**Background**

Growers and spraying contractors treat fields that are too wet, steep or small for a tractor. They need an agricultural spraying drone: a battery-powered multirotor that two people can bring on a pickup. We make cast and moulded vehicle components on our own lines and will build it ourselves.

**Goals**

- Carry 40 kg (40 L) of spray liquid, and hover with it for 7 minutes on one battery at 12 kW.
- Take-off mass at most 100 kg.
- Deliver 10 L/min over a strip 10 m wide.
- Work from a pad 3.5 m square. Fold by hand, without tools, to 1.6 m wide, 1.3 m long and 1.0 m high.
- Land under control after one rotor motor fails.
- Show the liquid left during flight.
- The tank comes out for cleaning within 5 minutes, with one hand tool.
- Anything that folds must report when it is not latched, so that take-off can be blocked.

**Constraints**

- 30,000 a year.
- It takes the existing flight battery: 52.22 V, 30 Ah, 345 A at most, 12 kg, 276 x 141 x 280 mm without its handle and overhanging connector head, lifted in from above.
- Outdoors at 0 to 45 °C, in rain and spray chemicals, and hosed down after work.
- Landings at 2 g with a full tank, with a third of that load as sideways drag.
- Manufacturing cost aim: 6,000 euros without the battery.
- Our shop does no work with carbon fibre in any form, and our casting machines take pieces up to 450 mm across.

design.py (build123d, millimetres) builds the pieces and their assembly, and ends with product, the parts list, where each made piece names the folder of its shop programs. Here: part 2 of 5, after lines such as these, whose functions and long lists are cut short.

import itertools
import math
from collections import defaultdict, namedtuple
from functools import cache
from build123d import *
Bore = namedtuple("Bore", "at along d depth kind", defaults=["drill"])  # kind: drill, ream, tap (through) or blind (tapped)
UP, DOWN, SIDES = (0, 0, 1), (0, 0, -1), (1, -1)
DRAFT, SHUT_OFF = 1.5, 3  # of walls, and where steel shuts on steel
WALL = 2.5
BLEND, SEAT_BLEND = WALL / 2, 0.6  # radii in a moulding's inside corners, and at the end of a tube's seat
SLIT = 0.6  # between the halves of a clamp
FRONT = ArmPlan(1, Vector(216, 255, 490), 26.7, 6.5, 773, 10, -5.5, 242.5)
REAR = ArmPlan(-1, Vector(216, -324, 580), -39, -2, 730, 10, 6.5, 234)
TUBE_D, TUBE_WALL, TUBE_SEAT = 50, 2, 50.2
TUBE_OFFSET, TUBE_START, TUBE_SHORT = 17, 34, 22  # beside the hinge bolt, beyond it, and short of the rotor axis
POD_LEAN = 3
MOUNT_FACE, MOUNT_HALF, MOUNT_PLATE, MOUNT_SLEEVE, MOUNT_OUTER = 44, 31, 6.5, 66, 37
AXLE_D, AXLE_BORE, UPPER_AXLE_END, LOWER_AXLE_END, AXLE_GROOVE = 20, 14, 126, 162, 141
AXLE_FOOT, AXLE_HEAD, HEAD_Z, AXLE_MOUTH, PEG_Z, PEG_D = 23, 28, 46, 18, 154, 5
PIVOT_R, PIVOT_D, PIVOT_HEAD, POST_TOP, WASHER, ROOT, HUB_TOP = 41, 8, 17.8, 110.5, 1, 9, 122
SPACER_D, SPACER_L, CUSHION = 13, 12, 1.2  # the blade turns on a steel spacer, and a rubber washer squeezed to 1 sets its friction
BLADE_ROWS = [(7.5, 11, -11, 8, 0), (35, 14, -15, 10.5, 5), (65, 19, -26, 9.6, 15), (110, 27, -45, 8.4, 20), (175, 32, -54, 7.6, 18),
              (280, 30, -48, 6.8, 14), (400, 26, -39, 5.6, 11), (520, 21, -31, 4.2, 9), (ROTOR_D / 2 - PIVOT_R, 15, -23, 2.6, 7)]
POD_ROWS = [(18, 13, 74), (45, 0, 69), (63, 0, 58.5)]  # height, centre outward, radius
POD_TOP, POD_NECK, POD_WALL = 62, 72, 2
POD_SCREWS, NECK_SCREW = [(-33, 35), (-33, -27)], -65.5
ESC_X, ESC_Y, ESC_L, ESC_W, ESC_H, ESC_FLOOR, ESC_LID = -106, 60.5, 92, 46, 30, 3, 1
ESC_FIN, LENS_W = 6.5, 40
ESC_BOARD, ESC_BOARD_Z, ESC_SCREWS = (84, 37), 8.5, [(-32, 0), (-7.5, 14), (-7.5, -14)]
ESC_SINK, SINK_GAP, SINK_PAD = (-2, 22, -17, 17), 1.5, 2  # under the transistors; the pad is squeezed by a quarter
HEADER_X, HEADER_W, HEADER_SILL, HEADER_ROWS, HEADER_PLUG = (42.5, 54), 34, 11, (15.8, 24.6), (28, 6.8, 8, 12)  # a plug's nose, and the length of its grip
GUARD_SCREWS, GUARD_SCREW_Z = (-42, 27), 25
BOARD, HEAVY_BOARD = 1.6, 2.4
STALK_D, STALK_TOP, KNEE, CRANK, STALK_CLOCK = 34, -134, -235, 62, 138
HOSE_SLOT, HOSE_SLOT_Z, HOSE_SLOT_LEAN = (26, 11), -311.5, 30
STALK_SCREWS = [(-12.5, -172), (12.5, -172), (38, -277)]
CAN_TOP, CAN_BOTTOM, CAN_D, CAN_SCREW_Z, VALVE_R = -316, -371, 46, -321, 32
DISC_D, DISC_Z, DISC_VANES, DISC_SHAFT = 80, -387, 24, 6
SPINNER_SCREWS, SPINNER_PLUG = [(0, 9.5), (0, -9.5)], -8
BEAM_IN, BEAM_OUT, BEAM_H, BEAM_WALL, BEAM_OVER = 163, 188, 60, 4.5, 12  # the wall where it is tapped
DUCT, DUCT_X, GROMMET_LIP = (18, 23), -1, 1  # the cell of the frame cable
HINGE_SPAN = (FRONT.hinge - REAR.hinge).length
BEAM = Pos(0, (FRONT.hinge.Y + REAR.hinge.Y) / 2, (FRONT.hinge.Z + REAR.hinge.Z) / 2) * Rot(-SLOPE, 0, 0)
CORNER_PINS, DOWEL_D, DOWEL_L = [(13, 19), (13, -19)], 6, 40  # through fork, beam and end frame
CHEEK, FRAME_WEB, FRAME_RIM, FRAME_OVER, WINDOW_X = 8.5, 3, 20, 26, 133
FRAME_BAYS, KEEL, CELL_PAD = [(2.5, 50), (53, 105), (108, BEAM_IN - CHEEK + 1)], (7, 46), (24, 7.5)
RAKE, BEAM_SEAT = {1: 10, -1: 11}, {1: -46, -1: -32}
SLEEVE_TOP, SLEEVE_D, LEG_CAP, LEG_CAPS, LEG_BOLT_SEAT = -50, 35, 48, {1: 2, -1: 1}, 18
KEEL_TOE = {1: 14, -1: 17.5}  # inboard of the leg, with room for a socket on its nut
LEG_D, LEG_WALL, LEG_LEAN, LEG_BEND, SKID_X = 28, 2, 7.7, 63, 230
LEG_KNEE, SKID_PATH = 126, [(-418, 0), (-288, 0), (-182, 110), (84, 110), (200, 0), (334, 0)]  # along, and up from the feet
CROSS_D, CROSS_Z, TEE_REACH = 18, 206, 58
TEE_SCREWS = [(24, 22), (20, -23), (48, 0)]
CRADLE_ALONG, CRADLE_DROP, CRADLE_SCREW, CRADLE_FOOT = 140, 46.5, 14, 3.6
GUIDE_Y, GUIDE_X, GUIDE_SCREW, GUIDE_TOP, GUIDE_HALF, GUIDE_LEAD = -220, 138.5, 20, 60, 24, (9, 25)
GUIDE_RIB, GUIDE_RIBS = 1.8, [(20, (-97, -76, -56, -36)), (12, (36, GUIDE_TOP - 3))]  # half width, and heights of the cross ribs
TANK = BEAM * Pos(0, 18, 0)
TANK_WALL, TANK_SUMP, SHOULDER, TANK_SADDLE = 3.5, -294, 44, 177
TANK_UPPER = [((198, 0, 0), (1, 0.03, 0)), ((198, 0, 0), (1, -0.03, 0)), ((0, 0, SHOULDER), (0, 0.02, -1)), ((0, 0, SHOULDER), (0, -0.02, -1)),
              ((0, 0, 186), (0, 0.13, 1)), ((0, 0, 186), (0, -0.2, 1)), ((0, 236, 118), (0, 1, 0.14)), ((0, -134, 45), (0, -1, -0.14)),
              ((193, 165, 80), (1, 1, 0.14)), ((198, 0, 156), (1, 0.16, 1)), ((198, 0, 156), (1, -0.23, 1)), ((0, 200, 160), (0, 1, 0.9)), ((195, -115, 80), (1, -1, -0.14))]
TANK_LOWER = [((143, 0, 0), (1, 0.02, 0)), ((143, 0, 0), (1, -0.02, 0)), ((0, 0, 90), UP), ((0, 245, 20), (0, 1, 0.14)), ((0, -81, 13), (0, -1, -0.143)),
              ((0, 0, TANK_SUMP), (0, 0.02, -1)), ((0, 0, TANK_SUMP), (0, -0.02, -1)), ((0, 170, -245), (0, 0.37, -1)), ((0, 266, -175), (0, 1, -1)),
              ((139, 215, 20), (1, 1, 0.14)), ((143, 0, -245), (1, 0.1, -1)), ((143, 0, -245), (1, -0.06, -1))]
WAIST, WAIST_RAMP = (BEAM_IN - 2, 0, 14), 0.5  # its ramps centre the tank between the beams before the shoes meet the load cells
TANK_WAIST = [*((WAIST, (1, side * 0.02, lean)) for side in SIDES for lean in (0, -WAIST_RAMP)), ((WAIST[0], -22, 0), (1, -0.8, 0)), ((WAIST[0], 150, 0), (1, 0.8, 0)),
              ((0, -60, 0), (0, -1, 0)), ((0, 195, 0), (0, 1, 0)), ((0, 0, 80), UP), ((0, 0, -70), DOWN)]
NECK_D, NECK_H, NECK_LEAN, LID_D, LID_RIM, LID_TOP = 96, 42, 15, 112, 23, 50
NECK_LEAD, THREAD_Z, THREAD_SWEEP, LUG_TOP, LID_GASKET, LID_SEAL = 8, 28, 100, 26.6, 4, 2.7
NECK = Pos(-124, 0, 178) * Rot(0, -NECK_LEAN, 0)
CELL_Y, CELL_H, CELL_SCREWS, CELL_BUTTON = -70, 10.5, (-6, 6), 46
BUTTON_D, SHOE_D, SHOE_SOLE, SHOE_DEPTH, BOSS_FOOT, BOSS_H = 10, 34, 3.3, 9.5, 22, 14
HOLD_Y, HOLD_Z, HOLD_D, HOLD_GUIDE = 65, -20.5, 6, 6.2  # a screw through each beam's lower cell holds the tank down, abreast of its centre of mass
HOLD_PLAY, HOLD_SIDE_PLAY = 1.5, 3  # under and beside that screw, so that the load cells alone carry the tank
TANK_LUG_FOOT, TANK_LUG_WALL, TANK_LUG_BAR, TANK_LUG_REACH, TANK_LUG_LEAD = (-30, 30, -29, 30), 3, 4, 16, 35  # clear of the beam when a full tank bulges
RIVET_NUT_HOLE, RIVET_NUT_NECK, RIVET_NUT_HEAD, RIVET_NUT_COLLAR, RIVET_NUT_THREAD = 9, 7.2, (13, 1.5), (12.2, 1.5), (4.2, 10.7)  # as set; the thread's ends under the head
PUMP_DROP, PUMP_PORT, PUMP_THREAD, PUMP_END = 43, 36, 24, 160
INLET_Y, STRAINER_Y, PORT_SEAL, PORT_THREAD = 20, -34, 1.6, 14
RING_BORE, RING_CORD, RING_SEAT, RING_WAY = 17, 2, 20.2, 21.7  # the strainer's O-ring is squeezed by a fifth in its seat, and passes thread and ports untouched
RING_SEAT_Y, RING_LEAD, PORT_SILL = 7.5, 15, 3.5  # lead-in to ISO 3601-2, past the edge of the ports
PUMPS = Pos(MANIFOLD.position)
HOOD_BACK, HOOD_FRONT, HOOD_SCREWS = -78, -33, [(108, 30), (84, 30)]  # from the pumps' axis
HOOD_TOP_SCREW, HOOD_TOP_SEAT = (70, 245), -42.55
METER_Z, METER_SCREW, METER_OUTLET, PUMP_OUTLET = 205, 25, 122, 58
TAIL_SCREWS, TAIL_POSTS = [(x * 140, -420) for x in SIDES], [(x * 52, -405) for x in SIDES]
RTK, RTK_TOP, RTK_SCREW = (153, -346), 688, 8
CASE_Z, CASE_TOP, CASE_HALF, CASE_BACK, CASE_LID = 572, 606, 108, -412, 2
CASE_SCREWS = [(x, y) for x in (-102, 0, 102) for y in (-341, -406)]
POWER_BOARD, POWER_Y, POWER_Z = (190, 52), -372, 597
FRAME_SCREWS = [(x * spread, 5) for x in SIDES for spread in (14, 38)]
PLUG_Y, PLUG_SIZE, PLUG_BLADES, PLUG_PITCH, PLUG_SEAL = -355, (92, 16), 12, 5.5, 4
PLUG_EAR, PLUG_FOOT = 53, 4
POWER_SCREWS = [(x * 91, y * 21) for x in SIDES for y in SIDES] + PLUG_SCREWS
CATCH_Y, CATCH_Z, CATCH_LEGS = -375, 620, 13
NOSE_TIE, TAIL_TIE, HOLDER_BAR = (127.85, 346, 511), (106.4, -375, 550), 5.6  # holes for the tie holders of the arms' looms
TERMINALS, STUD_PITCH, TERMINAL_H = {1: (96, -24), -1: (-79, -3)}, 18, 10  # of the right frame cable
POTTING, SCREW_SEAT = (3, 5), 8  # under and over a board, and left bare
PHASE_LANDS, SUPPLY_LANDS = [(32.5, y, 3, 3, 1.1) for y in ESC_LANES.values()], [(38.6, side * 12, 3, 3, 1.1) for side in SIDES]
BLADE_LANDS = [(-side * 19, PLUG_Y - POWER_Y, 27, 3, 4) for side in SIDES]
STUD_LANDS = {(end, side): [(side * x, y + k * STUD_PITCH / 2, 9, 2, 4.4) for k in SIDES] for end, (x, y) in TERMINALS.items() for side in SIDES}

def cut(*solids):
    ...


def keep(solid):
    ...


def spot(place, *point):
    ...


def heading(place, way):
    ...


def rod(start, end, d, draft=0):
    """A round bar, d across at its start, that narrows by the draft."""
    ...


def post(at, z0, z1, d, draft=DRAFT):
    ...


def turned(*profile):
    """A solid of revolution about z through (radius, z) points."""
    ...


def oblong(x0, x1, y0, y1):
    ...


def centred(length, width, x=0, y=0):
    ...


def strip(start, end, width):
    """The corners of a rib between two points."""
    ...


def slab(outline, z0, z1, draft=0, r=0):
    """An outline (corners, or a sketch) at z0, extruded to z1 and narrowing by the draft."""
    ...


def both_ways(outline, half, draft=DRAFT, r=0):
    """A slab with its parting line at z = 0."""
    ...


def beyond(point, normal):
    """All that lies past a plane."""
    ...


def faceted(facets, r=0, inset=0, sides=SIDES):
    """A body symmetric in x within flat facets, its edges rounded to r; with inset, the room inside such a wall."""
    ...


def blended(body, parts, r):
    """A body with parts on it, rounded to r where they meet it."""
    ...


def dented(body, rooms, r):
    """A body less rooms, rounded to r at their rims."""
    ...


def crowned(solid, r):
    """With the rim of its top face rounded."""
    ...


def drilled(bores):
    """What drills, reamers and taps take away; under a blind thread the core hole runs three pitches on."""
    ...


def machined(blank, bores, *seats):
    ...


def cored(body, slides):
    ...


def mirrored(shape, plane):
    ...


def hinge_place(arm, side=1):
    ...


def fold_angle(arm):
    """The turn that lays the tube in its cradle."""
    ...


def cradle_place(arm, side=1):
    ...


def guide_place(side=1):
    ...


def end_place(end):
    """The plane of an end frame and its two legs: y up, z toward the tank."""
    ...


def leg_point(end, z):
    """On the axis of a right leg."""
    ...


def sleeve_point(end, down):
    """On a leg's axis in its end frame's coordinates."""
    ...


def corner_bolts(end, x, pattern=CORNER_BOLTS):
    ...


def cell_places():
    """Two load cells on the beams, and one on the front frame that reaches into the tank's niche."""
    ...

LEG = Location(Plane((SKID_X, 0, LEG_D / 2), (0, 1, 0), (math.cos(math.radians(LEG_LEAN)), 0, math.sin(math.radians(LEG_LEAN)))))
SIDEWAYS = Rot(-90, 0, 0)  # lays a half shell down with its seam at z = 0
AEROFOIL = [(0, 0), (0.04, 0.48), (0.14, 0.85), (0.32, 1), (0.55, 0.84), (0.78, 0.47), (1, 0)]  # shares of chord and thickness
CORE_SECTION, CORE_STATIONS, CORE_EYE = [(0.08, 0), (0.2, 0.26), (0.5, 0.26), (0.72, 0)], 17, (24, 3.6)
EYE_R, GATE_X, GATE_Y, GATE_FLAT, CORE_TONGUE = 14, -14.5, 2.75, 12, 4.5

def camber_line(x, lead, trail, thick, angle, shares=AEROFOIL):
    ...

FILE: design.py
def aerofoil(*row):
    """A cambered section with a 0.8 land at both edges, where the mould parts."""
    top, bottom = ([at + (0, 0, side * (0.4 + (row[3] / 2 - 0.4) * t)) for at, (_, t) in zip(camber_line(*row), AEROFOIL)] for side in SIDES)
    curves = [Edge.make_spline(points, parameters=[f ** 0.7 for f, _ in AEROFOIL]) for points in (top, bottom)]
    return Wire([curves[0], Edge.make_line(top[-1], bottom[-1]), curves[1], Edge.make_line(bottom[0], top[0])])


def blade_row(x):
    """The row at x, on curves through BLADE_ROWS that never overshoot them."""
    rates = [[(v - u) / (b[0] - a[0]) for u, v in zip(a, b)] for a, b in zip(BLADE_ROWS, BLADE_ROWS[1:])]
    slopes = [rates[0], *([2 * p * q / (p + q) if p * q > 0 else 0 for p, q in zip(a, b)] for a, b in zip(rates, rates[1:])), rates[-1]]
    k = max(i for i in range(len(rates)) if BLADE_ROWS[i][0] <= x)
    step = BLADE_ROWS[k + 1][0] - BLADE_ROWS[k][0]
    t = (x - BLADE_ROWS[k][0]) / step
    return [a + (b - a) * t * t * (3 - 2 * t) + step * t * (1 - t) * (p * (1 - t) - q * t) for a, b, p, q in zip(*BLADE_ROWS[k:k + 2], *slopes[k:k + 2])]


def blade_stations(count=23):
    first, last = BLADE_ROWS[0][0], BLADE_ROWS[-1][0]
    return [blade_row(first + (last - first) * k / count) for k in range(count + 1)]


@cache
def make_ccw_blade_core():
    """So thick a blade would have voids if moulded at once. This first shot of the same nylon stands on the pin of the eye and on retracting pins,
    and the second fuses round it to one solid blade"""
    def section(row):
        line = camber_line(*row, CORE_SECTION)
        return Wire.make_polygon([at + (0, 0, side * (0.5 + share * row[3] / 2)) for side in SIDES for at, (_, share) in list(zip(line, CORE_SECTION))[::side]])

    r, half = (size / 2 for size in CORE_EYE)
    with BuildPart() as core:
        add(Solid.make_loft([section(row) for row in blade_stations()[:CORE_STATIONS]], ruled=True))
        add(turned((0, -half), (r - 0.1, -half), (r, -1), (r, 1), (r - 0.1, half), (0, half)))
        add(both_ways(oblong(GATE_X, 0, GATE_Y - CORE_TONGUE / 2, GATE_Y + CORE_TONGUE / 2), half))
        Cylinder(SPACER_D / 2 + 0.1, 2 * ROOT, mode=Mode.SUBTRACT)
    return core.part


def make_cw_blade_core():
    return mirrored(make_ccw_blade_core(), Plane.XZ)


@cache
def blade_body():
    corner = Vector(GATE_X, GATE_FLAT / 2)
    tangent = corner.normalized().rotate(Axis.Z, -math.degrees(math.acos(EYE_R / corner.length))) * EYE_R
    with BuildPart() as blade:
        with BuildSketch() as eye:
            with BuildLine():
                back = Polyline(tangent, corner, (corner.X, -corner.Y), (tangent.X, -tangent.Y))
                ThreePointArc(back @ 1, (EYE_R, 0), back @ 0)
            make_face()
        add(Solid.make_loft([aerofoil(*row) for row in blade_stations()]))
        add(both_ways(eye.sketch, ROOT / 2))
        Cylinder(SPACER_D / 2 + 0.1, 2 * ROOT, mode=Mode.SUBTRACT)
    return blade.part


def make_ccw_blade():
    return cored(blade_body(), [make_ccw_blade_core()])


def make_cw_blade():
    return mirrored(make_ccw_blade(), Plane.XZ)


def pod_spans(inset):
    """The rows of the bulge's upper half; inside, the crease between its two cones is rounded."""
    waist, crease, top = POD_ROWS
    below, above = ([c + (e - c) * POD_WALL / abs(end[0] - crease[0]) for c, e in zip(crease, end)] for end in (waist, top))
    middle = [(b + 2 * c + a) / 4 for b, c, a in zip(below, crease, above)]
    return [[waist, below], [below, middle, above], [above, top]] if inset else [[waist, crease], [crease, top]]


@cache
def pod_body(inset=0):
    """The pod's bulge and its neck round the controllers, laid on its side."""
    circle = lambda side, z, x, r: Wire.make_circle(r - 1.1 * inset, Plane((x, 0, side * z), (0, 1, 0), UP))
    bulge = Solid.make_loft([circle(side, *POD_ROWS[0]) for side in SIDES], ruled=True)
    bulge += [Solid.make_loft([circle(side, *row) for row in span], ruled=len(span) == 2) for side in SIDES for span in pod_spans(inset)]
    neck = slab(oblong(-POD_NECK - 20, -12, -34 + inset, 34 - inset), -1, ESC_Y + 3.5 - inset, 2)
    neck = neck.fillet(8 - inset, neck.edges().group_by(Axis.Z)[-1].filter_by(Axis.X))
    parts = SIDEWAYS * bulge, Rot(0, 0, -POD_LEAN) * neck
    half = parts[0] + parts[1] - beyond((0, 0, -0.5), DOWN)
    return half.fillet(POD_WALL / 2 + inset, [edge for edge in new_edges(*parts, combined=half) if edge.center().Z > 0])


def pod_limits():
    return slab(oblong(-POD_NECK, 120, -POD_TOP, POD_TOP), 0, 100, 3)


def pod_wells():
    neck = Rot(0, 0, -POD_LEAN) * post((NECK_SCREW, 0), ESC_Y + 1.5, 90, 3.4, -1)
    return [neck] + [post(at, MOUNT_HALF + 2, 90, 6.8, -1) + post(at, MOUNT_HALF, MOUNT_HALF + 2, 3.4, 0) for at in POD_SCREWS]


@cache
def make_right_pod_cover():
    with BuildPart() as cover:
        add(pod_body())
        cut(dented(pod_body(POD_WALL), [post(at, MOUNT_HALF, 90, 10.4, -1) for at in POD_SCREWS], POD_WALL / 2))
        keep(pod_limits())
        cut(*pod_wells())
    return cover.part


def make_left_pod_cover():
    return mirrored(make_right_pod_cover(), Plane.XZ)


# ---------------------------------------------------------------- speed controllers

def header_notch(x0, x1):
    wide = HEADER_W / 2
    return Plane.YZ * slab([(1 - wide, HEADER_SILL), (wide - 1, HEADER_SILL), (wide, ESC_H), (-wide, ESC_H)], x0, x1)


@cache
def esc_blank():
    with BuildPart() as case:
        add(slab(centred(ESC_L, ESC_W), ESC_H, -ESC_FIN, 1, 3))
        cut(slab(oblong(3.6 - ESC_L / 2, ESC_L, -ESC_W, ESC_W), 0, -ESC_FIN, -3))  # the end wall runs on as a fin, to seat the lens
        ribs = [slab(centred(7, 7.2, x, side * ESC_W / 2), ESC_H, ESC_FLOOR, -1) for x in GUARD_SCREWS for side in SIDES]  # for the guard's screws
        cut(slab(centred(ESC_L - 5, ESC_W - 5), ESC_H, ESC_FLOOR, DRAFT, 2) - ribs, header_notch(40, 50))
        add([post(at, ESC_FLOOR, ESC_BOARD_Z, 6.6, 3) for at in ESC_SCREWS])
        add(slab(oblong(*ESC_SINK), ESC_BOARD_Z - SINK_GAP, ESC_FLOOR, -5, 1))
        for x in (-37, -32, 3, 8, 13, 18, 23, 28):
            add(slab(centred(2.2, ESC_W - 3, x), 0, -ESC_FIN, 3))
        add(slab(centred(27, ESC_W - 3, -14.5), 0, -3.5, 3, 1))  # land for the warning label
        cut(*(Plane.YZ * slab([(side * 22, -1.5), (side * 22, -7.5), (side * 16, -7.5)], -40, 40) for side in SIDES))
        add([post((NECK_SCREW - ESC_X, 0), z0, z1, 7, 5) for z0, z1 in ((0, -1.5), (ESC_FLOOR, 6))])
    return case.part


# only the lamp's window, under its lens, and the guard's screws, which their thread lock seals, pass the wall
ESC_BORES = [Bore((NECK_SCREW - ESC_X, 0, -1.5), UP, 3, 4.8, "blind"), *(Bore((*at, ESC_BOARD_Z), DOWN, 3, 5.4, "blind") for at in ESC_SCREWS), Bore((-ESC_L / 2, 0, 16), (1, 0, 0), 14, 3.4),
             *(Bore((x, side * ESC_W / 2, GUARD_SCREW_Z), (0, -side, 0), 3, 4, "tap") for x in GUARD_SCREWS for side in SIDES)]


def make_controller_case():
    return machined(esc_blank(), ESC_BORES)


def flat_piece(outline, r, thickness, holes=(), windows=()):
    with BuildPart() as plate:
        with BuildSketch() as sketch:
            Polygon(*outline, align=None)
            for window in windows:
                Polygon(*window, align=None, mode=Mode.SUBTRACT)
            fillet(sketch.vertices(), r)
            for at, d in holes:
                with Locations(at):
                    Circle(d / 2, mode=Mode.SUBTRACT)
        extrude(amount=thickness, dir=UP)
    return plate.part


ESC_LID_FLAT = (centred(ESC_L, ESC_W), 3, ESC_LID)


def make_controller_lid():
    return flat_piece(*ESC_LID_FLAT)


def bare_board(size, thickness, screws, lands):
    with BuildPart() as board:
        with BuildSketch():
            RectangleRounded(*size, 2)
            for x, y, wide, long, _ in [*((*at, 3.2, 3.2, 0) for at in screws), *lands]:
                with Locations((x, y)):
                    if wide == long:
                        Circle(wide / 2, mode=Mode.SUBTRACT)
                    else:
                        SlotOverall(max(wide, long), min(wide, long), rotation=90 * (long > wide), mode=Mode.SUBTRACT)
        extrude(amount=thickness)
    return board.part


def make_controller_board():
    return bare_board(ESC_BOARD, BOARD, ESC_SCREWS, PHASE_LANDS + SUPPLY_LANDS)


def potting(size, screws, *units):
    """Resin cast round a finished board: the sockets and units stand out of it, and the screws' seats stay bare"""
    with BuildPart() as resin:
        add(slab(centred(size[0] + 2, size[1] + 2), -POTTING[0], HEAVY_BOARD + POTTING[1], 0, 3))
        cut(slab(centred(*size), 0, HEAVY_BOARD, 0, 2), *(post(at, -10, 10, SCREW_SEAT, 0) for at in screws), *units)
    return resin.part


def make_lamp_lens():
    """A cap whose whole rim is bonded to the controller's inner end, z away from it."""
    with BuildPart() as lens:
        add(slab(centred(ESC_H + ESC_FIN, LENS_W), 0, 12, 3, 4))
        fillet(lens.edges().group_by(Axis.Z)[-1], 3)
        cut(crowned(slab(centred(ESC_H + ESC_FIN - 4, LENS_W - 4), 0, 10, 3, 2), 1))
    return lens.part


def guard_room():
    return [slab(oblong(-161, -POD_NECK - 4, -54, 54), ESC_W / 2, TUBE_D / 2, 8, 3), slab(centred(400, 24), ESC_W / 2, TUBE_D / 2, 25)]


def guard_holes():
    top = TUBE_D / 2 + 2
    slots = [slab(centred(6, 18, x, side * 19), top - 2, top + 1, -3, 2.8) for x in (-84, -95, -106) for side in SIDES]
    return slots + [post((ESC_X + x, side * (ESC_Y - GUARD_SCREW_Z)), ESC_W / 2, top + 1, 3.4, -1) for x in GUARD_SCREWS for side in SIDES]


def make_controller_guard():
    """Bridges both controllers; its saddles bear on the tube."""
    seat, under = ESC_W / 2, TUBE_D / 2
    with BuildPart() as guard:
        add(slab(oblong(-163, -POD_NECK - 2, -56, 56), seat, under + 2, 8, 5))
        cut(*guard_room())
        add([post((ESC_X + x, side * (ESC_Y - GUARD_SCREW_Z)), under, seat, 7.4, 3) for x in GUARD_SCREWS for side in SIDES])
        for x in (-152, -116):
            add(slab(centred(1.8, 36, x), under, 15, 1) - rod((-170, 0, 0), (-60, 0, 0), TUBE_D) - slab(centred(10, 8, x), 10, under + 1, 3))
        cut(*guard_holes())
    return guard.part


# ---------------------------------------------------------------- stalk and atomizer

def stalk_body(inset=0):
    """Collar, swelling, knee, crank and the dome over the can, laid on its side."""
    rows = [(STALK_D / 2, STALK_TOP + 2), (STALK_D / 2, -152), (15.5, -156), (20, -164), (20, -180), (17.5, -198), (14, -204), (14, KNEE)]
    shank = turned((0, rows[0][1]), *((r - inset, z) for r, z in rows), (0, KNEE))
    knee = Pos(0, 0, KNEE) * Solid.make_sphere(15.2 - inset)
    crank = rod((0, 0, KNEE), (CRANK - 13, 0, -310), 28.6 - 2 * inset, -2.6)
    heel = Pos(CRANK - 13, 0, -310) * Solid.make_sphere(18.9 - inset)
    dome = Pos(CRANK, 0, 0) * turned((0, -297 - inset), (14 - inset / 2, -300 - inset), (25 - inset, -313 - inset / 2), (25 - inset, -334), (0, -334))
    return SIDEWAYS * (shank + knee + crank + heel + dome)


def stalk_limits():
    return slab(oblong(-40, 110, -330, STALK_TOP), SLIT / 2, 40, 1)


def stalk_ways():
    """The seat of the can, and the slot by which the hose leaves; it runs square through the slanting wall, so its rim keeps the wall's thickness."""
    flank = Pos(CRANK - VALVE_R, 0, HOSE_SLOT_Z) * Rot(0, -90 - HOSE_SLOT_LEAN, 0)
    slot = flank * (slab(centred(*HOSE_SLOT), -5, 12, 0, HOSE_SLOT[1] / 2 - 0.1) - beyond((0, 0, 10), (0, 0.1, 1)) - beyond((0, 0, 10), (0, -0.1, 1)))
    return [SIDEWAYS * way for way in (Pos(CRANK, 0, 0) * can_body(), slot)]


def stalk_wells(heads):
    can_screw = post((CRANK, CAN_SCREW_Z), 20, 30, 3.2, -1) - stalk_body(WALL)
    return [can_screw] + [post(at, 3, 30, 6, -1) + post(at, 0, 3, 3.2, 0) for at in STALK_SCREWS if heads]


def stalk_half(heads):
    with BuildPart() as half:
        add(stalk_body())
        ribs = [SIDEWAYS * turned((d / 2, z - 0.8), (19, z - 1.3), (19, z + 1.3), (d / 2, z + 0.8)) for d, z in ((18, -AXLE_GROOVE), (AXLE_D, -149), (AXLE_D, -159))]
        cut(stalk_body(WALL) - ribs - [post(at, 0, 30, 9 if heads else 6.6, -1) for at in STALK_SCREWS])
        keep(stalk_limits())
        add(post((0, -PEG_Z), AXLE_BORE / 2 + 0.4, 15, PEG_D - 0.3, -1))  # keys it to the axle
        cut(*stalk_ways(), *stalk_wells(heads))
        if not heads:
            cut(*(post(at, 0, 9, 2.4, 0.5) for at in STALK_SCREWS))
    return half.part


def make_stalk_shell():
    return stalk_half(True)


def make_stalk_back():
    return mirrored(stalk_half(False), Plane.XZ)


def can_body():
    return post((0, 0), CAN_BOTTOM, CAN_TOP, CAN_D, 0.6)


def can_holes():
    return [post(at, CAN_TOP - WALL, CAN_TOP + 1, d, -1) for at, d in (*((at, 3.4) for at in SPINNER_SCREWS), ((SPINNER_PLUG, 0), 12.6))]


@cache
def can_blank():
    with BuildPart() as can:
        add(can_body())
        add([post((-VALVE_R, 0), CAN_BOTTOM, CAN_BOTTOM + 10, 17), slab(oblong(-VALVE_R, -20, -2, 2), CAN_BOTTOM, CAN_BOTTOM + 9, 1)])
        bosses = [slab(centred(6.5, 10, 0, side * 20.7), CAN_SCREW_Z - 3.5, CAN_TOP, -1) for side in SIDES]
        cut(post((0, 0), CAN_BOTTOM, CAN_TOP - WALL, CAN_D - 6, 0.6) - bosses, post((-VALVE_R, 0), CAN_BOTTOM, CAN_BOTTOM + 11, 11, -1), *can_holes())
    return can.part


CAN_BORES = [Bore((-VALVE_R, 0, CAN_BOTTOM), UP, 12, 11, "ream")]


def can_slides():
    return [rod((0, side * 15, CAN_SCREW_Z), (0, side * 60, CAN_SCREW_Z), 2.35, -0.5) for side in SIDES]


def make_atomizer_can():
    return machined(can_blank(), CAN_BORES, *can_slides())


def make_spray_disc():
    with BuildPart() as disc:
        add(turned((0, DISC_Z), (DISC_D / 2, DISC_Z), (DISC_D / 2 - 0.1, DISC_Z + 2), (6.5, DISC_Z + 2), (6, DISC_Z + 6), (0, DISC_Z + 6)))
        with PolarLocations(0, DISC_VANES):
            add(slab(oblong(22, DISC_D / 2 - 1, -0.6, 0.6), DISC_Z + 2, DISC_Z + 5, 2))
        cut(post((0, 0), DISC_Z, DISC_Z + 7, DISC_SHAFT + 0.1, -0.6) - beyond((2.6, 0, DISC_Z), (1, 0, -0.012)))  # keyed by the shaft's flat
    return disc.part


def make_upper_disc():
    with BuildPart() as disc:
        add(turned((24, DISC_Z + 5), (DISC_D / 2, DISC_Z + 5), (DISC_D / 2 - 0.3, DISC_Z + 7), (24.2, DISC_Z + 7.6)))
    return disc.part


# ---------------------------------------------------------------- frame and landing gear

BEAM_CELLS = [centred(*DUCT, DUCT_X), oblong(-8, 10, 13.2, BEAM_H / 2 - BEAM_WALL), oblong(-8, 10, -27.5, -13.2)]
BEAM_MIDDLE = (BEAM_IN + BEAM_OUT) / 2
BEAM_SKIN = BEAM_OUT - BEAM_MIDDLE - BEAM_CELLS[2][1][0]  # outside the lower cell


def hold_place(side=1):
    """On a beam's outer face, z outward along the screw that holds the tank down."""
    return facing(TANK, (side * BEAM_OUT, HOLD_Y, HOLD_Z), (side, 0, 0))


def beam_bores():
    to_beam, out = (BEAM * Pos(BEAM_MIDDLE, 0, 0)).inverse(), Vector(1, 0, 0)
    bores = [Bore(spot(to_beam, *at), out, 6.6, BEAM_OUT - BEAM_IN + 1) for end in SIDES for at in corner_bolts(end, BEAM_IN)]
    bores += [Bore(spot(to_beam, *at), out, DOWEL_D, BEAM_OUT - BEAM_IN + 1, "ream") for end in SIDES for at in corner_bolts(end, BEAM_IN, CORNER_PINS)]
    for side in SIDES:
        bores += [Bore(spot(to_beam * cradle_place(arm), BEAM_OUT - arm.cradle_x, -CRADLE_DROP, side * CRADLE_SCREW), -out, 4, BEAM_WALL + 1, "tap") for arm in (FRONT, REAR)]
        bores.append(Bore(spot(to_beam * guide_place(), 0, side * GUIDE_SCREW, BEAM_IN - GUIDE_X), out, 4, BEAM_WALL + 1, "tap"))
    bores += [Bore((to_beam * hold_place()).position, -out, d, depth) for d, depth in ((RIVET_NUT_HOLE, BEAM_SKIN + 1), (HOLD_GUIDE, BEAM_OUT - BEAM_IN + 1))]
    return bores + [Bore(spot(to_beam * cell_places()[0], x, 0, 0), DOWN, 4, BEAM_WALL + 1, "tap") for x in CELL_SCREWS]


@cache
def make_right_beam():
    with BuildPart() as beam:
        with BuildSketch(Plane.XZ):
            Rectangle(BEAM_OUT - BEAM_IN, BEAM_H)
            for cell in BEAM_CELLS:
                Polygon(*cell, align=None, mode=Mode.SUBTRACT)
        extrude(amount=HINGE_SPAN / 2 + BEAM_OVER, both=True)
        cut(*drilled(beam_bores()))
    return beam.part


def make_left_beam():
    return mirrored(make_right_beam(), Plane.YZ)


def make_beam_grommet():
    wide, high = DUCT
    with BuildPart() as grommet:
        add([slab(centred(wide + 3, high + 3), GROMMET_LIP, 0, 3, 1.5), slab(centred(wide + 0.3, high + 0.3), 0, -10, 0.6, 0.5)])
        cut(slab(centred(wide - 2, high - 2), GROMMET_LIP, -10, -0.6, 2))
    return grommet.part


def frame_slide(end):
    """Forms the flat seat of the right beam."""
    return Plane.YZ * slab(oblong(BEAM_SEAT[end], 60, -30, 80), BEAM_IN, 260)


def sleeve_place(end):
    """At the top of a right leg, y up along it."""
    top = sleeve_point(end, SLEEVE_TOP)
    return Location(Plane(top, (top - sleeve_point(end, 2 * SLEEVE_TOP)).cross(Vector(UP)), UP))


def half_sleeve(length, closed, bolts):
    """A half round that lies over a leg from y = 0 downward, with a seat for each bolt."""
    with BuildPart() as sleeve:
        add(rod((0, closed + 1, 0), (0, -length - 1, 0), SLEEVE_D) & slab(oblong(-20, 20, -length, closed), 0, 20, 2))
        add([post((0, y), 12, LEG_BOLT_SEAT, 12, 5) for y in bolts])
    return sleeve.part


def leg_seat():
    return rod((0, 1, 0), (0, -200, 0), LEG_D) & both_ways(oblong(-20, 20, -210, 0.6), 20, 2)


def leg_bolts(end):
    return [-LEG_CAP * (k + 0.5) for k in range(LEG_CAPS[end])]


def frame_pockets(end):
    """In front, crossed ribs quarter the middle bay against the twist of the load cell's overhang."""
    high, rib, (x0, x1) = BEAM_H / 2 - 3.5, 1.9, FRAME_BAYS[1]
    bays, x = [oblong(*bay, -high, high) for bay in FRAME_BAYS], (x0 + x1) / 2
    quarters = [[(x0 + rib, side * high), (x1 - rib, side * high), (x, side * rib)] for side in SIDES]
    quarters += [[(edge, high - rib), (edge, rib - high), (x + side * rib, 0)] for edge, side in zip((x1, x0), SIDES)]
    return bays[::2] + quarters if end > 0 else bays

@cache
def frame_blank(end):
    """A ribbed channel from beam to beam, with a cheek for each beam and half a sleeve for each leg."""
    half, leg = BEAM_H / 2, sleeve_place(end)
    length = LEG_CAP * LEG_CAPS[end]
    with BuildPart() as frame:
        outline = centred(2 * BEAM_IN + 4, BEAM_H)
        add([slab(outline, 0, FRAME_RIM, DRAFT), slab(outline, 0, -FRAME_WEB / 2, DRAFT)])
        cut(*(slab([(side * x, y) for x, y in pocket], FRAME_RIM, FRAME_WEB / 2, 2, 2.5) for pocket in frame_pockets(end) for side in SIDES))
        if end > 0:  # the load cell's pad
            add(slab(oblong(-CELL_PAD[0] / 2, CELL_PAD[0] / 2, half - CELL_PAD[1], half - 2), 0, FRAME_RIM, 2, 2))
        cheek = slab(oblong(BEAM_IN - CHEEK, BEAM_IN + 2, 0.5 - half, half - 0.5), 0, 54, 0.8)
        on_leg = lambda x, y: tuple(spot(leg, x, y, 0))[:2]
        gusset = slab([(122, 2 - half), (BEAM_IN - 1, 2 - half), on_leg(-15, -2), on_leg(-16, 4 - length)], 0, 4, 3)
        toe = on_leg(-KEEL_TOE[end], 3 - length)
        keel = slab(strip((BEAM_IN - CHEEK / 2, 3 - half), toe, KEEL[0]), 0, KEEL[1], 1) - beyond((0, -half, KEEL[1]), (0, 14 - KEEL[1], -half - toe[1]))  # takes a landing's drift
        parts = [cheek, leg * half_sleeve(length, 3.5, leg_bolts(end)), gusset, keel]
        if LEG_CAPS[end] == 1:  # a short sleeve pries harder: it has a shoulder, a rib on its free edge and a hoop at its mouth
            parts += [slab([on_leg(-15, 1), on_leg(19, 1), on_leg(19, 4), (BEAM_IN + 1, BEAM_SEAT[end] - 0.5), (154, BEAM_SEAT[end] - 0.5)], 0, 7, 3),
                      leg * slab(oblong(12, 20, 0.5 - length, 3), 0, 10, 3), leg * (rod((0, 8 - length, 0), (0, -length - 1, 0), SLEEVE_D + 10) & slab(oblong(-25, 25, -length, 7 - length), 0, 25, 2))]
        for part in parts:
            add([part, part.mirror(Plane.YZ)])
        window = centred(30, 34, WINDOW_X)
        for room in (frame_slide(end), leg * leg_seat(), slab(window, 0, 5, -4, 6), slab(window, 0, -5, -4, 6)):
            cut(room, room.mirror(Plane.YZ))
    return frame.part


def frame_bores(end):
    to_frame, bores = end_place(end).inverse(), []
    for side in SIDES:
        bores += [Bore((side * at.X, at.Y, LEG_BOLT_SEAT), DOWN, 5.5, 6) for at in (spot(sleeve_place(end), 0, y, 0) for y in leg_bolts(end))]
        bores += [Bore(spot(to_frame, *at), heading(to_frame, (-side, 0, 0)), 6, CHEEK + 1, "tap") for at in corner_bolts(end, side * BEAM_IN)]
        bores += [Bore(spot(to_frame, *at), heading(to_frame, (-side, 0, 0)), DOWEL_D, CHEEK + 1, "ream") for at in corner_bolts(end, side * BEAM_IN, CORNER_PINS)]
    bores += [Bore((*at, -FRAME_WEB / 2), UP, 5.5, FRAME_WEB + 1) for at in FRAME_SCREWS]
    cell = to_frame * cell_places()[2]
    return bores + [Bore(spot(cell, x, 0, 0), heading(cell, DOWN), 4, CELL_PAD[1] + 1, "tap") for x in CELL_SCREWS if end > 0]


def make_leg_cap():
    with BuildPart() as cap:
        add(half_sleeve(LEG_CAP - 0.2, -0.2, [-LEG_CAP / 2]))
        cut(leg_seat(), beyond((0, 0, 0.5), DOWN), post((0, -LEG_CAP / 2), LEG_BOLT_SEAT, 10, 6, 3))
    return cap.part


def make_front_frame():
    return machined(frame_blank(1), frame_bores(1))


def make_rear_frame():
    return machined(frame_blank(-1), frame_bores(-1))


def leg_corners():
    """The leg loop's centre line in its own plane, from the rear sleeve round the arched skid to the front one."""
    flat = lambda point: tuple(spot(LEG.inverse(), *point))[:2]
    top = lambda end: flat(leg_point(end, spot(end_place(end), 0, SLEEVE_TOP, 0).Z))
    return [top(-1), flat(leg_point(-1, LEG_KNEE)), *SKID_PATH, flat(leg_point(1, LEG_KNEE)), top(1)]


def leg_bores():
    bores = []
    for end in SIDES:
        place = LEG.inverse() * end_place(end)
        bolts = [spot(sleeve_place(end), 0, y, 0) for y in leg_bolts(end)]
        along = Vector(*tuple(heading(place, DOWN))[:2]).normalized()
        bores += [Bore(spot(place, end * at.X, at.Y, 0) - along * LEG_D / 2, along, 6, LEG_D + 1) for at in bolts]
    return bores


def make_leg_loop():
    with BuildPart() as leg:
        with BuildLine() as path:
            FilletPolyline(*leg_corners(), radius=LEG_BEND)
        with BuildSketch(Plane(path.line @ 0, UP, path.line % 0)):
            Circle(LEG_D / 2)
            Circle(LEG_D / 2 - LEG_WALL, mode=Mode.SUBTRACT)
        sweep(path=path.line)
        cut(*drilled(leg_bores()))
    return leg.part


CROSS_HALF = leg_point(1, CROSS_Z).X
CROSS_LENGTH = 2 * round(CROSS_HALF - 18)
CROSS_BORES = [Bore((side * (CROSS_HALF - TEE_SCREWS[2][0]), 0, CROSS_D / 2), DOWN, 3.4, CROSS_D + 1) for side in SIDES]


def make_cross_tube():
    with BuildPart() as tube:
        with BuildSketch(Plane.YZ):
            Circle(CROSS_D / 2)
            Circle(CROSS_D / 2 - 1.5, mode=Mode.SUBTRACT)
        extrude(amount=CROSS_LENGTH / 2, both=True)
        cut(*drilled(CROSS_BORES))
    return tube.part


TEE_SEATS = (4, 4, 12.5)


def tee_seats():
    lean = math.atan(math.tan(math.radians(LEG_LEAN)) * math.cos(math.radians(sum(RAKE.values()) / 2)))
    leg = Plane((0, 0, 0), (0, 0, -1), (math.sin(lean), math.cos(lean), 0))
    return leg, [leg * post((0, 0), -40, 40, LEG_D, 0), Plane((0, 0, 0), DOWN, (-1, 0, 0)) * crowned(post((0, 0), -TEE_REACH - 5, -17, CROSS_D, 0), SEAT_BLEND)]


@cache
def make_tee_clamp():
    """Half of the clamp between a leg and a cross tube; x along the cross tube."""
    leg, seats = tee_seats()
    with BuildPart() as tee:
        sleeve = leg * turned((0, -33), (17, -32.5), (17, 32.5), (0, 33))
        branch = Plane((0, 0, 0), (0, 0, -1), (1, 0, 0)) * turned((0, 0), (12, 0), (12, TEE_REACH - 0.4), (0, TEE_REACH))
        web = slab([(8, -30), (24, -30), (44, -9), (44, 9), (27, 30), (8, 30)], 0, TEE_SEATS[0], 3, 3)
        add(sleeve + branch + web - beyond((0, 0, SLIT / 2), DOWN))
        fillet([edge for edge in new_edges(sleeve, branch, web, combined=tee.part) if edge.center().Z > TEE_SEATS[0] - 1], 1.5)
        add(post(TEE_SCREWS[2], 5, TEE_SEATS[2], 8, 3))
        for room in (*seats, *(post(at, -1, 14, 3.3, -0.6) for at in TEE_SCREWS)):
            cut(room)
    return tee.part


def make_tee_clamp_back():
    return mirrored(make_tee_clamp(), Plane.XZ)


JAW_GAP = 27.3


def jaws(arm):
    """Turns a cradle's jaws along the tube's way in."""
    way = heading(cradle_place(arm).inverse() * hinge_place(arm) * Rot(0, 0, fold_angle(arm)), (-TUBE_OFFSET, -CRADLE_ALONG, 0))
    return Rot(0, 0, math.degrees(math.atan2(way.Y, way.X)))


def cradle_slide(arm):
    foot = BEAM_OUT - arm.cradle_x
    return beyond((foot, 0, 0), (-1, 0, 0)) + [rod((foot, -CRADLE_DROP, side * CRADLE_SCREW), (foot + CRADLE_FOOT, -CRADLE_DROP, side * CRADLE_SCREW), 4.6, 1) for side in SIDES]


def arm_cradle(arm):
    """A ribbed hook about the folded tube's axis, with its foot on the beam; the tube clicks in between two rubber pads."""
    foot, seat = BEAM_OUT - arm.cradle_x, TUBE_D / 2 + 0.1
    with BuildPart() as cradle:
        add(both_ways([(foot - 6, -64), (foot + 8, -64), (-18, -35), (16, -33), (16, 33), (-14, 36), (-34, 19), (foot + 6, -16), (foot - 6, -16)], 1.5, 3, 3))
        for side in SIDES:
            add(post((0, 0), 0, side * 8, 2 * seat + 8, 1) & slab(oblong(-40, 15, -40, 40), 0, side * 8, 1))
            add([jaws(arm) * slab(centred(19, 3.6, 5, k * (JAW_GAP + 1.2)), 0, side * 7.5, 1) for k in SIDES])
            add([slab([(x0, y0 - 1.4), (x1, y1 - 1.4), (x1, y1 + 1.4), (x0, y0 + 1.4)], 0, side * 7, 1)
                 for x0, y0, x1, y1 in ((foot, -21, -25, 11), (foot, -36, -25, -12), (foot, -61, -10, -26))])
        add(both_ways(oblong(foot - 2, foot + CRADLE_FOOT, -CRADLE_DROP - 17.5, -CRADLE_DROP + 28.5), 20, 0.6))
        cut(*(post((0, 0), 0, side * 9, 2 * seat, -7) for side in SIDES), cradle_slide(arm))
        cut(*(jaws(arm) * slab(oblong(1, 40, -JAW_GAP, JAW_GAP), 0, side * 9, -0.6) for side in SIDES))
    return cradle.part


def make_front_arm_cradle():
    return arm_cradle(FRONT)


def make_rear_arm_cradle():
    return arm_cradle(REAR)


def make_battery_guide():
    """A ribbed rail beside the battery, on two posts that bridge the frame cables; its tapered top finds the pack's slot. y up, z toward the beam."""
    reach, tip, knee = BEAM_IN - GUIDE_X, GUIDE_HALF - GUIDE_LEAD[0], GUIDE_TOP - GUIDE_LEAD[1]
    with BuildPart() as guide:
        plate = slab([(-GUIDE_HALF, -100), (GUIDE_HALF, -100), (GUIDE_HALF, knee), (tip, GUIDE_TOP), (-tip, GUIDE_TOP), (-GUIDE_HALF, knee)], 0, WALL, 2, 4)
        raised = [post((0, side * GUIDE_SCREW), WALL, reach, 13.4, 1) for side in SIDES]
        for spread, rows in GUIDE_RIBS:
            cells = [slab(centred(spread - GUIDE_RIB, y1 - y0 - GUIDE_RIB, side * spread / 2, (y0 + y1) / 2), WALL, 9, -1, BLEND) for side in SIDES for y0, y1 in zip(rows, rows[1:])]
            raised.append(slab(centred(2 * spread + GUIDE_RIB, rows[-1] - rows[0] + GUIDE_RIB, 0, (rows[0] + rows[-1]) / 2), WALL, 9, 1, BLEND + GUIDE_RIB) - cells)
        add([plate, *raised])
        fillet([edge for edge in guide.edges().filter_by_position(Axis.Z, WALL - 0.1, WALL + 0.1) if edge.distance_to(plate.faces().sort_by(Axis.Z)[-1].outer_wire()) > 0.1], 1)
        for side in SIDES:
            cut(post((0, side * GUIDE_SCREW), 0, reach - 3, 9.2, 1), post((0, side * GUIDE_SCREW), reach - 3, reach, 4.5, 0))
    return guide.part


# ---------------------------------------------------------------- tank and pumps

CELL_TOP = SHOULDER - BEAM_H / 2 - 0.02 * (CELL_Y + BUTTON_D / 2)


def tank_body(inset=0):
    button = TANK.inverse() * cell_places()[2] * Pos(0, CELL_BUTTON, CELL_TOP)
    roof = heading(button, UP)
    niche = [((0, button.position.Y, button.position.Z), (0, roof.Y, roof.Z)), ((34, 200, 0), (1, -0.2, 0)), ((0, 196, 30), (0, -1, -0.15)), ((0, 0, -300), DOWN), ((0, 320, 0), (0, 1, 0))]
    groove = [((0, -124, 45), (0, 1, 0.14)), ((48, -124, 45), (1, 1, 0.14)), ((0, -220, 0), (0, -1, 0)), ((0, 0, 250), UP), ((0, 0, 0), DOWN)]
    saddle = [((0, 0, TANK_SADDLE), DOWN), ((36, 0, TANK_SADDLE), (1, 0, -1.4)), ((0, 0, 220), UP), ((0, 200, 0), (0, 1, 0)), ((0, -200, 0), (0, -1, 0))]
    panel = [((-4, 0, 0), (-1, -0.02, 0)), ((0, 40, -110), (-1, -1, 0.1)), ((0, 40, -170), (-1, -0.55, -0.85)), ((0, 40, -90), (-1, -0.03, 1)), ((30, 0, 0), (1, 0, 0)), ((0, 330, 0), (0, 1, 0))]
    flank = Pos(TANK_LOWER[0][0]) * faceted(panel, 8, -inset, (1,))
    neck = NECK * turned((0, -50), (NECK_D / 2 - inset, -50), (NECK_D / 2 - inset, NECK_H + inset), (0, NECK_H + inset))
    body = faceted(TANK_UPPER, 14, inset)
    for part in (faceted(TANK_LOWER, 16, inset) + faceted(TANK_WAIST, 8, inset), neck):
        body = blended(body, [part], 4 + inset)
    for room in (*(faceted(facets, 8, -inset) for facets in (niche, groove, saddle)), flank, flank.mirror(Plane.YZ)):
        body = dented(body, [room], 6 - inset)
    return body


TANK_OUTLET = Bore(spot(NECK.inverse(), 0, INLET_Y, TANK_SUMP), heading(NECK.inverse(), UP), 22, 6)


def tank_skin():
    """Drawn about its neck, which has a two-start lug thread."""
    r, high = NECK_D / 2, NECK_LEAD * THREAD_SWEEP / 360
    section = Face(Wire.make_polygon([(r - 1, 0, -2), (r + 2, 0, -0.5), (r + 2, 0, 0.5), (r - 1, 0, 2)]))
    start = Solid.sweep(section, Edge.make_helix(NECK_LEAD, high, r), is_frenet=True)
    return NECK.inverse() * tank_body() + [Pos(0, 0, THREAD_Z - high / 2) * Rot(0, 0, side * 90 - THREAD_SWEEP / 2) * start for side in SIDES]


def make_tank():
    with BuildPart() as tank:
        add(tank_skin())
        cut(NECK.inverse() * tank_body(TANK_WALL), *drilled([TANK_OUTLET]))
    return tank.part


def make_tank_shoe():
    """Spreads a load cell's force over the tank's wall; a fan of ramps, open toward the cell's beam, leads the button into its cup."""
    r, rim = BUTTON_D / 2 + 1.5, SHOE_D / 2 - 0.5
    with BuildPart() as shoe:
        add(Pos(0, 0, -SHOE_SOLE) * turned((r, 0), (r + 0.3, -1.5), (r + 3, -4), (rim - 1.2, -SHOE_DEPTH), (rim - 0.3, -SHOE_DEPTH), (rim, 0)))
        ribs = [Rot(0, 0, turn) * slab(oblong(0, rim + 1, -1.3, 1.3), -SHOE_SOLE, -20, 1) for turn in range(0, 181, 30)]
        keep(post((0, 0), -SHOE_SOLE, -SHOE_SOLE - 4, 2 * r + 8, 3) + ribs)
        add(post((0, 0), 0, -SHOE_SOLE, SHOE_D, 1))
    return shoe.part


def shoe_places():
    *on_beams, front = (cell * Pos(0, CELL_BUTTON, CELL_TOP) for cell in cell_places())
    drafted = Pos(0, BUTTON_D / 2, 0) * Rot(-math.degrees(0.02), 0, 0) * Pos(0, -BUTTON_D / 2, 0)
    return [*(place * drafted for place in on_beams), front]


CREASE_Z = WAIST[2] - (WAIST[0] - TANK_LOWER[0][0][0]) / WAIST_RAMP  # where the waist's ramp leaves the flank


def under_tank_lug(off=0):
    """The tank's flank and the waist's ramp, so far raised; y up from their crease, z outward."""
    ramp = Vector(0, -WAIST_RAMP, 1).normalized()
    return beyond((0, 0, off), DOWN) + beyond(ramp * off, -ramp)


def make_tank_lug():
    """A ribbed fork whose bar lies under the screw's tip; its foot sits in the crease, and its ramps lead it past the beam."""
    _, _, low, high = TANK_LUG_FOOT
    half, bar = HOLD_D / 2 + HOLD_SIDE_PLAY, HOLD_Z - CREASE_Z - HOLD_D / 2 - HOLD_PLAY
    lead = math.radians(TANK_LUG_LEAD)
    with BuildPart() as lug:
        add(slab(oblong(*TANK_LUG_FOOT), 0, TANK_LUG_REACH, 1, 4) & under_tank_lug(TANK_LUG_WALL))
        with GridLocations(2 * half + TANK_LUG_WALL, 0, 2, 1):
            add(slab(oblong(-TANK_LUG_WALL / 2, TANK_LUG_WALL / 2, low, high), 0, TANK_LUG_REACH, 1))
        add([slab(oblong(-half - 1, half + 1, bar - TANK_LUG_BAR, bar), 0, TANK_LUG_REACH, 1), slab(oblong(-TANK_LUG_WALL / 2, TANK_LUG_WALL / 2, low, bar - 1), 0, TANK_LUG_REACH, 1)])
        cut(slab(oblong(-half, half, bar, high + 1), 0, TANK_LUG_REACH, -1), under_tank_lug(), beyond((0, low, 1), (0, -math.sin(lead), math.cos(lead))))
    return lug.part


def tank_lug_place(side):
    (flank, _, _), (_, draft, _) = TANK_LOWER[0]
    along = HOLD_Y - draft * TANK_LUG_REACH / 2
    return TANK * Location(Plane((side * (flank - draft * along), along, CREASE_Z), (-draft, side, 0), (side, draft, 0)))


def make_tank_boss():
    with BuildPart() as boss:
        add(turned((0, 0), (BOSS_FOOT / 2, 0), (BOSS_FOOT / 2 - 0.05, WALL), (6, WALL), (5, WALL + 1), (4.8, BOSS_H), (1.55, BOSS_H), (1.45, 2), (0, 2)))
    return boss.part


def boss_place(side):
    """On the tank's back, in line with an upper screw of the hood."""
    back = TANK * Location(Plane(TANK_LOWER[4][0], (1, 0, 0), TANK_LOWER[4][1]))
    seat = spot(back.inverse() * PUMPS, side * HOOD_TOP_SCREW[0], HOOD_TOP_SEAT, HOOD_TOP_SCREW[1])
    return back * Pos(seat.X, seat.Y, 0)


def lid_windows():
    """The mould reaches through them to the tops of both lugs, which bear on the thread's flank."""
    r = NECK_D / 2
    return [slab(oblong(-5, 5, side * (r + 0.2), side * (r + 4)), LUG_TOP, NECK_H + 9, -SHUT_OFF) & slab(centred(20, NECK_D + 5.4), LUG_TOP, NECK_H + 9, -0.6) for side in SIDES]


def make_tank_lid():
    """Shuts with a quarter turn; six holes in the crown let air in past the vent valve."""
    r, low, roof = NECK_D / 2, LID_RIM, NECK_H + LID_SEAL
    with BuildPart() as lid:
        add(turned((r + 2.5, low), (LID_D / 2, low), (LID_D / 2 - 0.1, low + 2.4), (r + 5.2, low + 2.4), (r + 4.8, roof + WALL), (14, roof + WALL), (12, LID_TOP), (1.5, LID_TOP),
                   (1.5, LID_TOP - WALL), (10.4, LID_TOP - WALL), (12.4, roof), (r + 2.3, roof)))
        with PolarLocations(0, 12, 15):
            add(slab(oblong(r + 4, LID_D / 2 - 0.5, -0.9, 0.9), low + 2.4, roof + 1, 0.6))  # grips
        with PolarLocations(0, 6):
            add(slab(oblong(12.8, r - 6, -0.8, 0.8), roof + WALL, LID_TOP - 1, 2))
        add(turned((r - 7.2, roof + WALL), (r - 5.4, roof + WALL), (r - 5.6, LID_TOP - 0.6), (r - 7, LID_TOP - 0.6)))
        add([slab(oblong(-4.9, 4.9, side * (r + 0.3), side * (r + 3.5)), low, THREAD_Z, 0.6) for side in SIDES])
        cut(*lid_windows())
        with PolarLocations(6, 6):
            cut(post((0, 0), LID_TOP - WALL, LID_TOP + 1, 3, -1))
    return lid.part


PORT_FACE = PUMP_PORT - PORT_SEAL


def manifold_cores():
    """The strainer's chamber, the inlet ahead of the strainer's open nose, and both pump ports beside its mesh."""
    seat, way, floor, draft = RING_SEAT / 2, RING_WAY / 2, INLET_Y + 8.5, math.tan(math.radians(0.6))
    lead = RING_SEAT_Y - (way - seat) / math.tan(math.radians(RING_LEAD))
    bore = turned((0, floor), (seat - (floor - RING_SEAT_Y) * draft, floor), (seat, RING_SEAT_Y), (way, lead), (way + 50 * draft, lead - 50), (0, lead - 50))
    bore = bore.fillet(2, bore.edges().filter_by(GeomType.CIRCLE).sort_by(Axis.Z)[1:3])
    chamber = SIDEWAYS * bore + beyond((0, STRAINER_Y, 0), (0, -1, 0))
    spigot = post((0, INLET_Y), PUMP_DROP - 1, PUMP_DROP + 2.5, 21, 3)
    ports = [rod((side * 6, 0, 0), (side * 80, 0, 0), 21, -0.6) - Plane.YZ * slab(oblong(PORT_SILL, 20, -15, 15), 0, side * 13, 1) for side in SIDES]
    return [chamber, post((0, INLET_Y), PUMP_DROP, 90, 40, -3) - spigot + post((0, INLET_Y), 4, 90, 16, -0.6), *ports]


def manifold_body():
    with BuildPart() as manifold:
        add(SIDEWAYS * turned((0, STRAINER_Y - 1), (15, STRAINER_Y - 1), (14.6, 10), (14, 14), (14, INLET_Y + 12), (0, INLET_Y + 12.6)))
        add([rod((0, 0, 0), (side * PORT_FACE, 0, 0), 29.8, 0.6) for side in SIDES])
        add(Pos(0, INLET_Y, 0) * turned((0, 0), (11.5, 0), (11.5, PUMP_DROP - 3.4), (16, PUMP_DROP - 2.4), (16, PUMP_DROP + 3), (0, PUMP_DROP + 3)))
    return manifold.part


MANIFOLD_BORES = [Bore(at, along, PUMP_THREAD, PORT_THREAD, "blind") for at, along in (*(((side * PORT_FACE, 0, 0), (-side, 0, 0)) for side in SIDES), ((0, STRAINER_Y, 0), (0, 1, 0)))]


def make_pump_manifold():
    return machined(cored(manifold_body(), manifold_cores()), MANIFOLD_BORES)


HOOD_FACETS = [((0, HOOD_BACK, 0), (0, -1, 0)), ((129, HOOD_FRONT, 40), (1, -0.08, 0.075)), ((0, HOOD_FRONT, 268), (0, -0.1, 1)), ((0, HOOD_FRONT, 8), (0, -0.1, -1)),
               ((0, HOOD_BACK, 42), (0, -0.75, -0.66)), ((129, HOOD_FRONT, 22), (1, -0.15, -1)), ((0, 0, 0), (0, 1, 0))]


def hood_limits():
    return beyond((0, HOOD_FRONT, 0), (0, -1, 0))


def hood_notches():
    """Over the strainer, and for the hoses to the arms."""
    notch = lambda outline, deep: Plane.XZ * slab(outline, -HOOD_FRONT, deep - HOOD_FRONT, 4, 3)
    return [notch([(-40, -21), (40, -21), (40, 14), (20, 39), (-20, 39), (-40, 14)], 46), *(notch(centred(30, 26, side * 116, METER_Z + 18), 30) for side in SIDES)]


# four screws hold the hood to the pumps, two brace it and them against the tank
HOOD_SEATS = [((side * x, z), -y) for (x, z), y in (*((at, HOOD_FRONT) for at in HOOD_SCREWS), (HOOD_TOP_SCREW, HOOD_TOP_SEAT)) for side in SIDES]


def hood_wells():
    wells = [Plane.XZ * (post(at, seat + 3, 100, 8.6, -1) + post(at, seat, seat + 3, 4.5, 0)) for at, seat in HOOD_SEATS]
    return wells + [Plane.XZ * post((side * METER_SCREW, METER_Z), -HOOD_BACK - WALL, 100, 4.5, -1) for side in SIDES]


def make_pump_hood():
    with BuildPart() as hood:
        add(faceted(HOOD_FACETS, 8))
        cut(dented(faceted(HOOD_FACETS, 8, WALL), [Plane.XZ * post(at, seat, 100, 12.6, -1) for at, seat in HOOD_SEATS], BLEND))
        keep(hood_limits())
        cut(*hood_notches(), *hood_wells(), Plane.XZ * slab(centred(108, 62, 0, 140), 1 - HOOD_BACK, -0.8 - HOOD_BACK, 10, 3))  # with the label's recess
    return hood.part


# ---------------------------------------------------------------- tail

def frame_facet(end, off=FRAME_WEB / 2):
    """The plane so far outside an end frame's middle, looking at the tank."""
    place = end_place(end)
    return (0, *tuple(spot(place, 0, 0, -off))[1:]), (0, *tuple(heading(place, UP))[1:])


def frame_screw_bores(end):
    return [Bore(spot(end_place(end), *at, -FRAME_WEB / 2), heading(end_place(end), DOWN), 5, 8.5, "tap") for at in FRAME_SCREWS]


def frame_screw_pads(end, floor):
    """Ribs inside a wall that give each frame screw its length of thread."""
    tips = [spot(end_place(end), *at, FRAME_WEB / 2 - 10) for at in FRAME_SCREWS]
    return [slab(centred(9, 20, tip.X, tip.Y - end * 10), tip.Z + 5, floor, -1, 2) for tip in tips]


def case_window():
    return slab(centred(172, 50, 0, POWER_Y), CASE_Z + 4, CASE_Z, 4, 4)


CASE_WALLS = [((CASE_HALF, 0, CASE_TOP), (1, 0, -0.03)), ((0, CASE_BACK, CASE_TOP), (0, -1, -0.03)), ((0, 0, CASE_Z), DOWN)]


def case_body():
    return faceted([*CASE_WALLS, frame_facet(-1), ((0, 0, CASE_TOP), UP)])


def case_notches():
    """For the frame cables."""
    return [slab(centred(14, 34, side * CASE_HALF, POWER_Y + TERMINALS[-1][1]), CASE_TOP, CASE_Z + 6, 3) for side in SIDES]


@cache
def case_blank():
    with BuildPart() as case:
        add(case_body())
        bosses = [post(at, CASE_TOP, CASE_Z, 7, -DRAFT) for at in CASE_SCREWS] + [post(at, CASE_Z + 9, CASE_Z, 8, -3) for at in TAIL_POSTS]
        bosses += [post((x, POWER_Y + y), POWER_Z, CASE_Z, 6, -DRAFT) for x, y in POWER_SCREWS]
        piers = [slab(centred(5, 26, side * PLUG_EAR, PLUG_Y + 9), POWER_Z - POTTING[1] - 1, CASE_Z, -1) for side in SIDES]  # carry the battery connector
        cut(faceted([*CASE_WALLS, frame_facet(-1, FRAME_WEB / 2 + 3.5), ((0, 0, CASE_TOP + 20), UP)], 5, 3) + case_window() - bosses - piers - frame_screw_pads(-1, CASE_Z))
        cut(*case_notches())
        add([slab(centred(3.4, 20, side * (CASE_HALF - 3), TAIL_TIE[1]), CASE_Z, TAIL_TIE[2] - HOLDER_BAR, 1) for side in SIDES])  # the arms' looms are tied to these
    return case.part


def case_bores():
    return [*frame_screw_bores(-1), *(Bore((*at, CASE_TOP), DOWN, 3, 7, "blind") for at in CASE_SCREWS), *(Bore((*at, CASE_Z), UP, 3, 10, "tap") for at in TAIL_POSTS),
            *(Bore((x, POWER_Y + y, POWER_Z), DOWN, 3, 7.5, "blind") for x, y in POWER_SCREWS),
            *(Bore((side * TAIL_TIE[0], *TAIL_TIE[1:]), (-side, 0, 0), 5, 4) for side in SIDES)]


def make_power_case():
    return machined(case_blank(), case_bores())


POWER_LID_FLAT = ([(-160, -334), (-168, -346), (-160, -362), (-CASE_HALF, CASE_BACK), (CASE_HALF, CASE_BACK), (160, -362), (168, -346), (160, -334)], 2, CASE_LID,
                  [*((at, 3.4) for at in (*CASE_SCREWS, (CATCH_LEGS, CATCH_Y), (-CATCH_LEGS, CATCH_Y))), *(((side * RTK[0], RTK[1] + k * RTK_SCREW), 3.4 if k else 8) for side in SIDES for k in (-1, 0, 1))],
                  [centred(PLUG_SIZE[0] + 1, PLUG_SIZE[1] + 1, 0, PLUG_Y)])


def make_power_lid():
    return flat_piece(*POWER_LID_FLAT)


def make_power_board():
    return bare_board(POWER_BOARD, HEAVY_BOARD, POWER_SCREWS, BLADE_LANDS + STUD_LANDS[-1, 1] + STUD_LANDS[-1, -1])


def make_connector_seal():
    """A collar stretched over the battery connector; it stands on the lid and fills the cover's opening."""
    (long, wide), foot = PLUG_SIZE, CASE_TOP + CASE_LID - 0.3
    oval = lambda wall, z0, z1, draft: slab(centred(long + 2 * wall, wide + 2 * wall, 0, PLUG_Y), z0, z1, draft, wide / 2 + wall - 0.5)
    with BuildPart() as seal:
        add(oval(PLUG_SEAL, foot, PLUG_TOP, 2))
        cut(oval(-0.1, foot, PLUG_TOP, 1))
    return seal.part


Cover = namedtuple("Cover", "outside room limits bosses notches wells pilots")  # notches open at the seam, wells are sunk from outside
COVER_BOSS = 6  # for a 2.9 tapping screw


def cover_shell(plan):
    with BuildPart() as cover:
        add(plan.outside)
        cut(dented(plan.room, plan.bosses, BLEND))
        keep(plan.limits)
        cut(*plan.notches, *plan.wells, *plan.pilots)
    return cover.part


def screw_towers(places, seat):
    """Hollow towers in a lower cover that bring a screw's head up to its seat: the towers, and their wells."""
    return ([post(at, seat, seat - 90, 10.6, -1) for at in places],
            [post(at, seat - WALL, seat - 90, 6.6, -1) + post(at, seat, seat - WALL, 3.3, 0) for at in places])
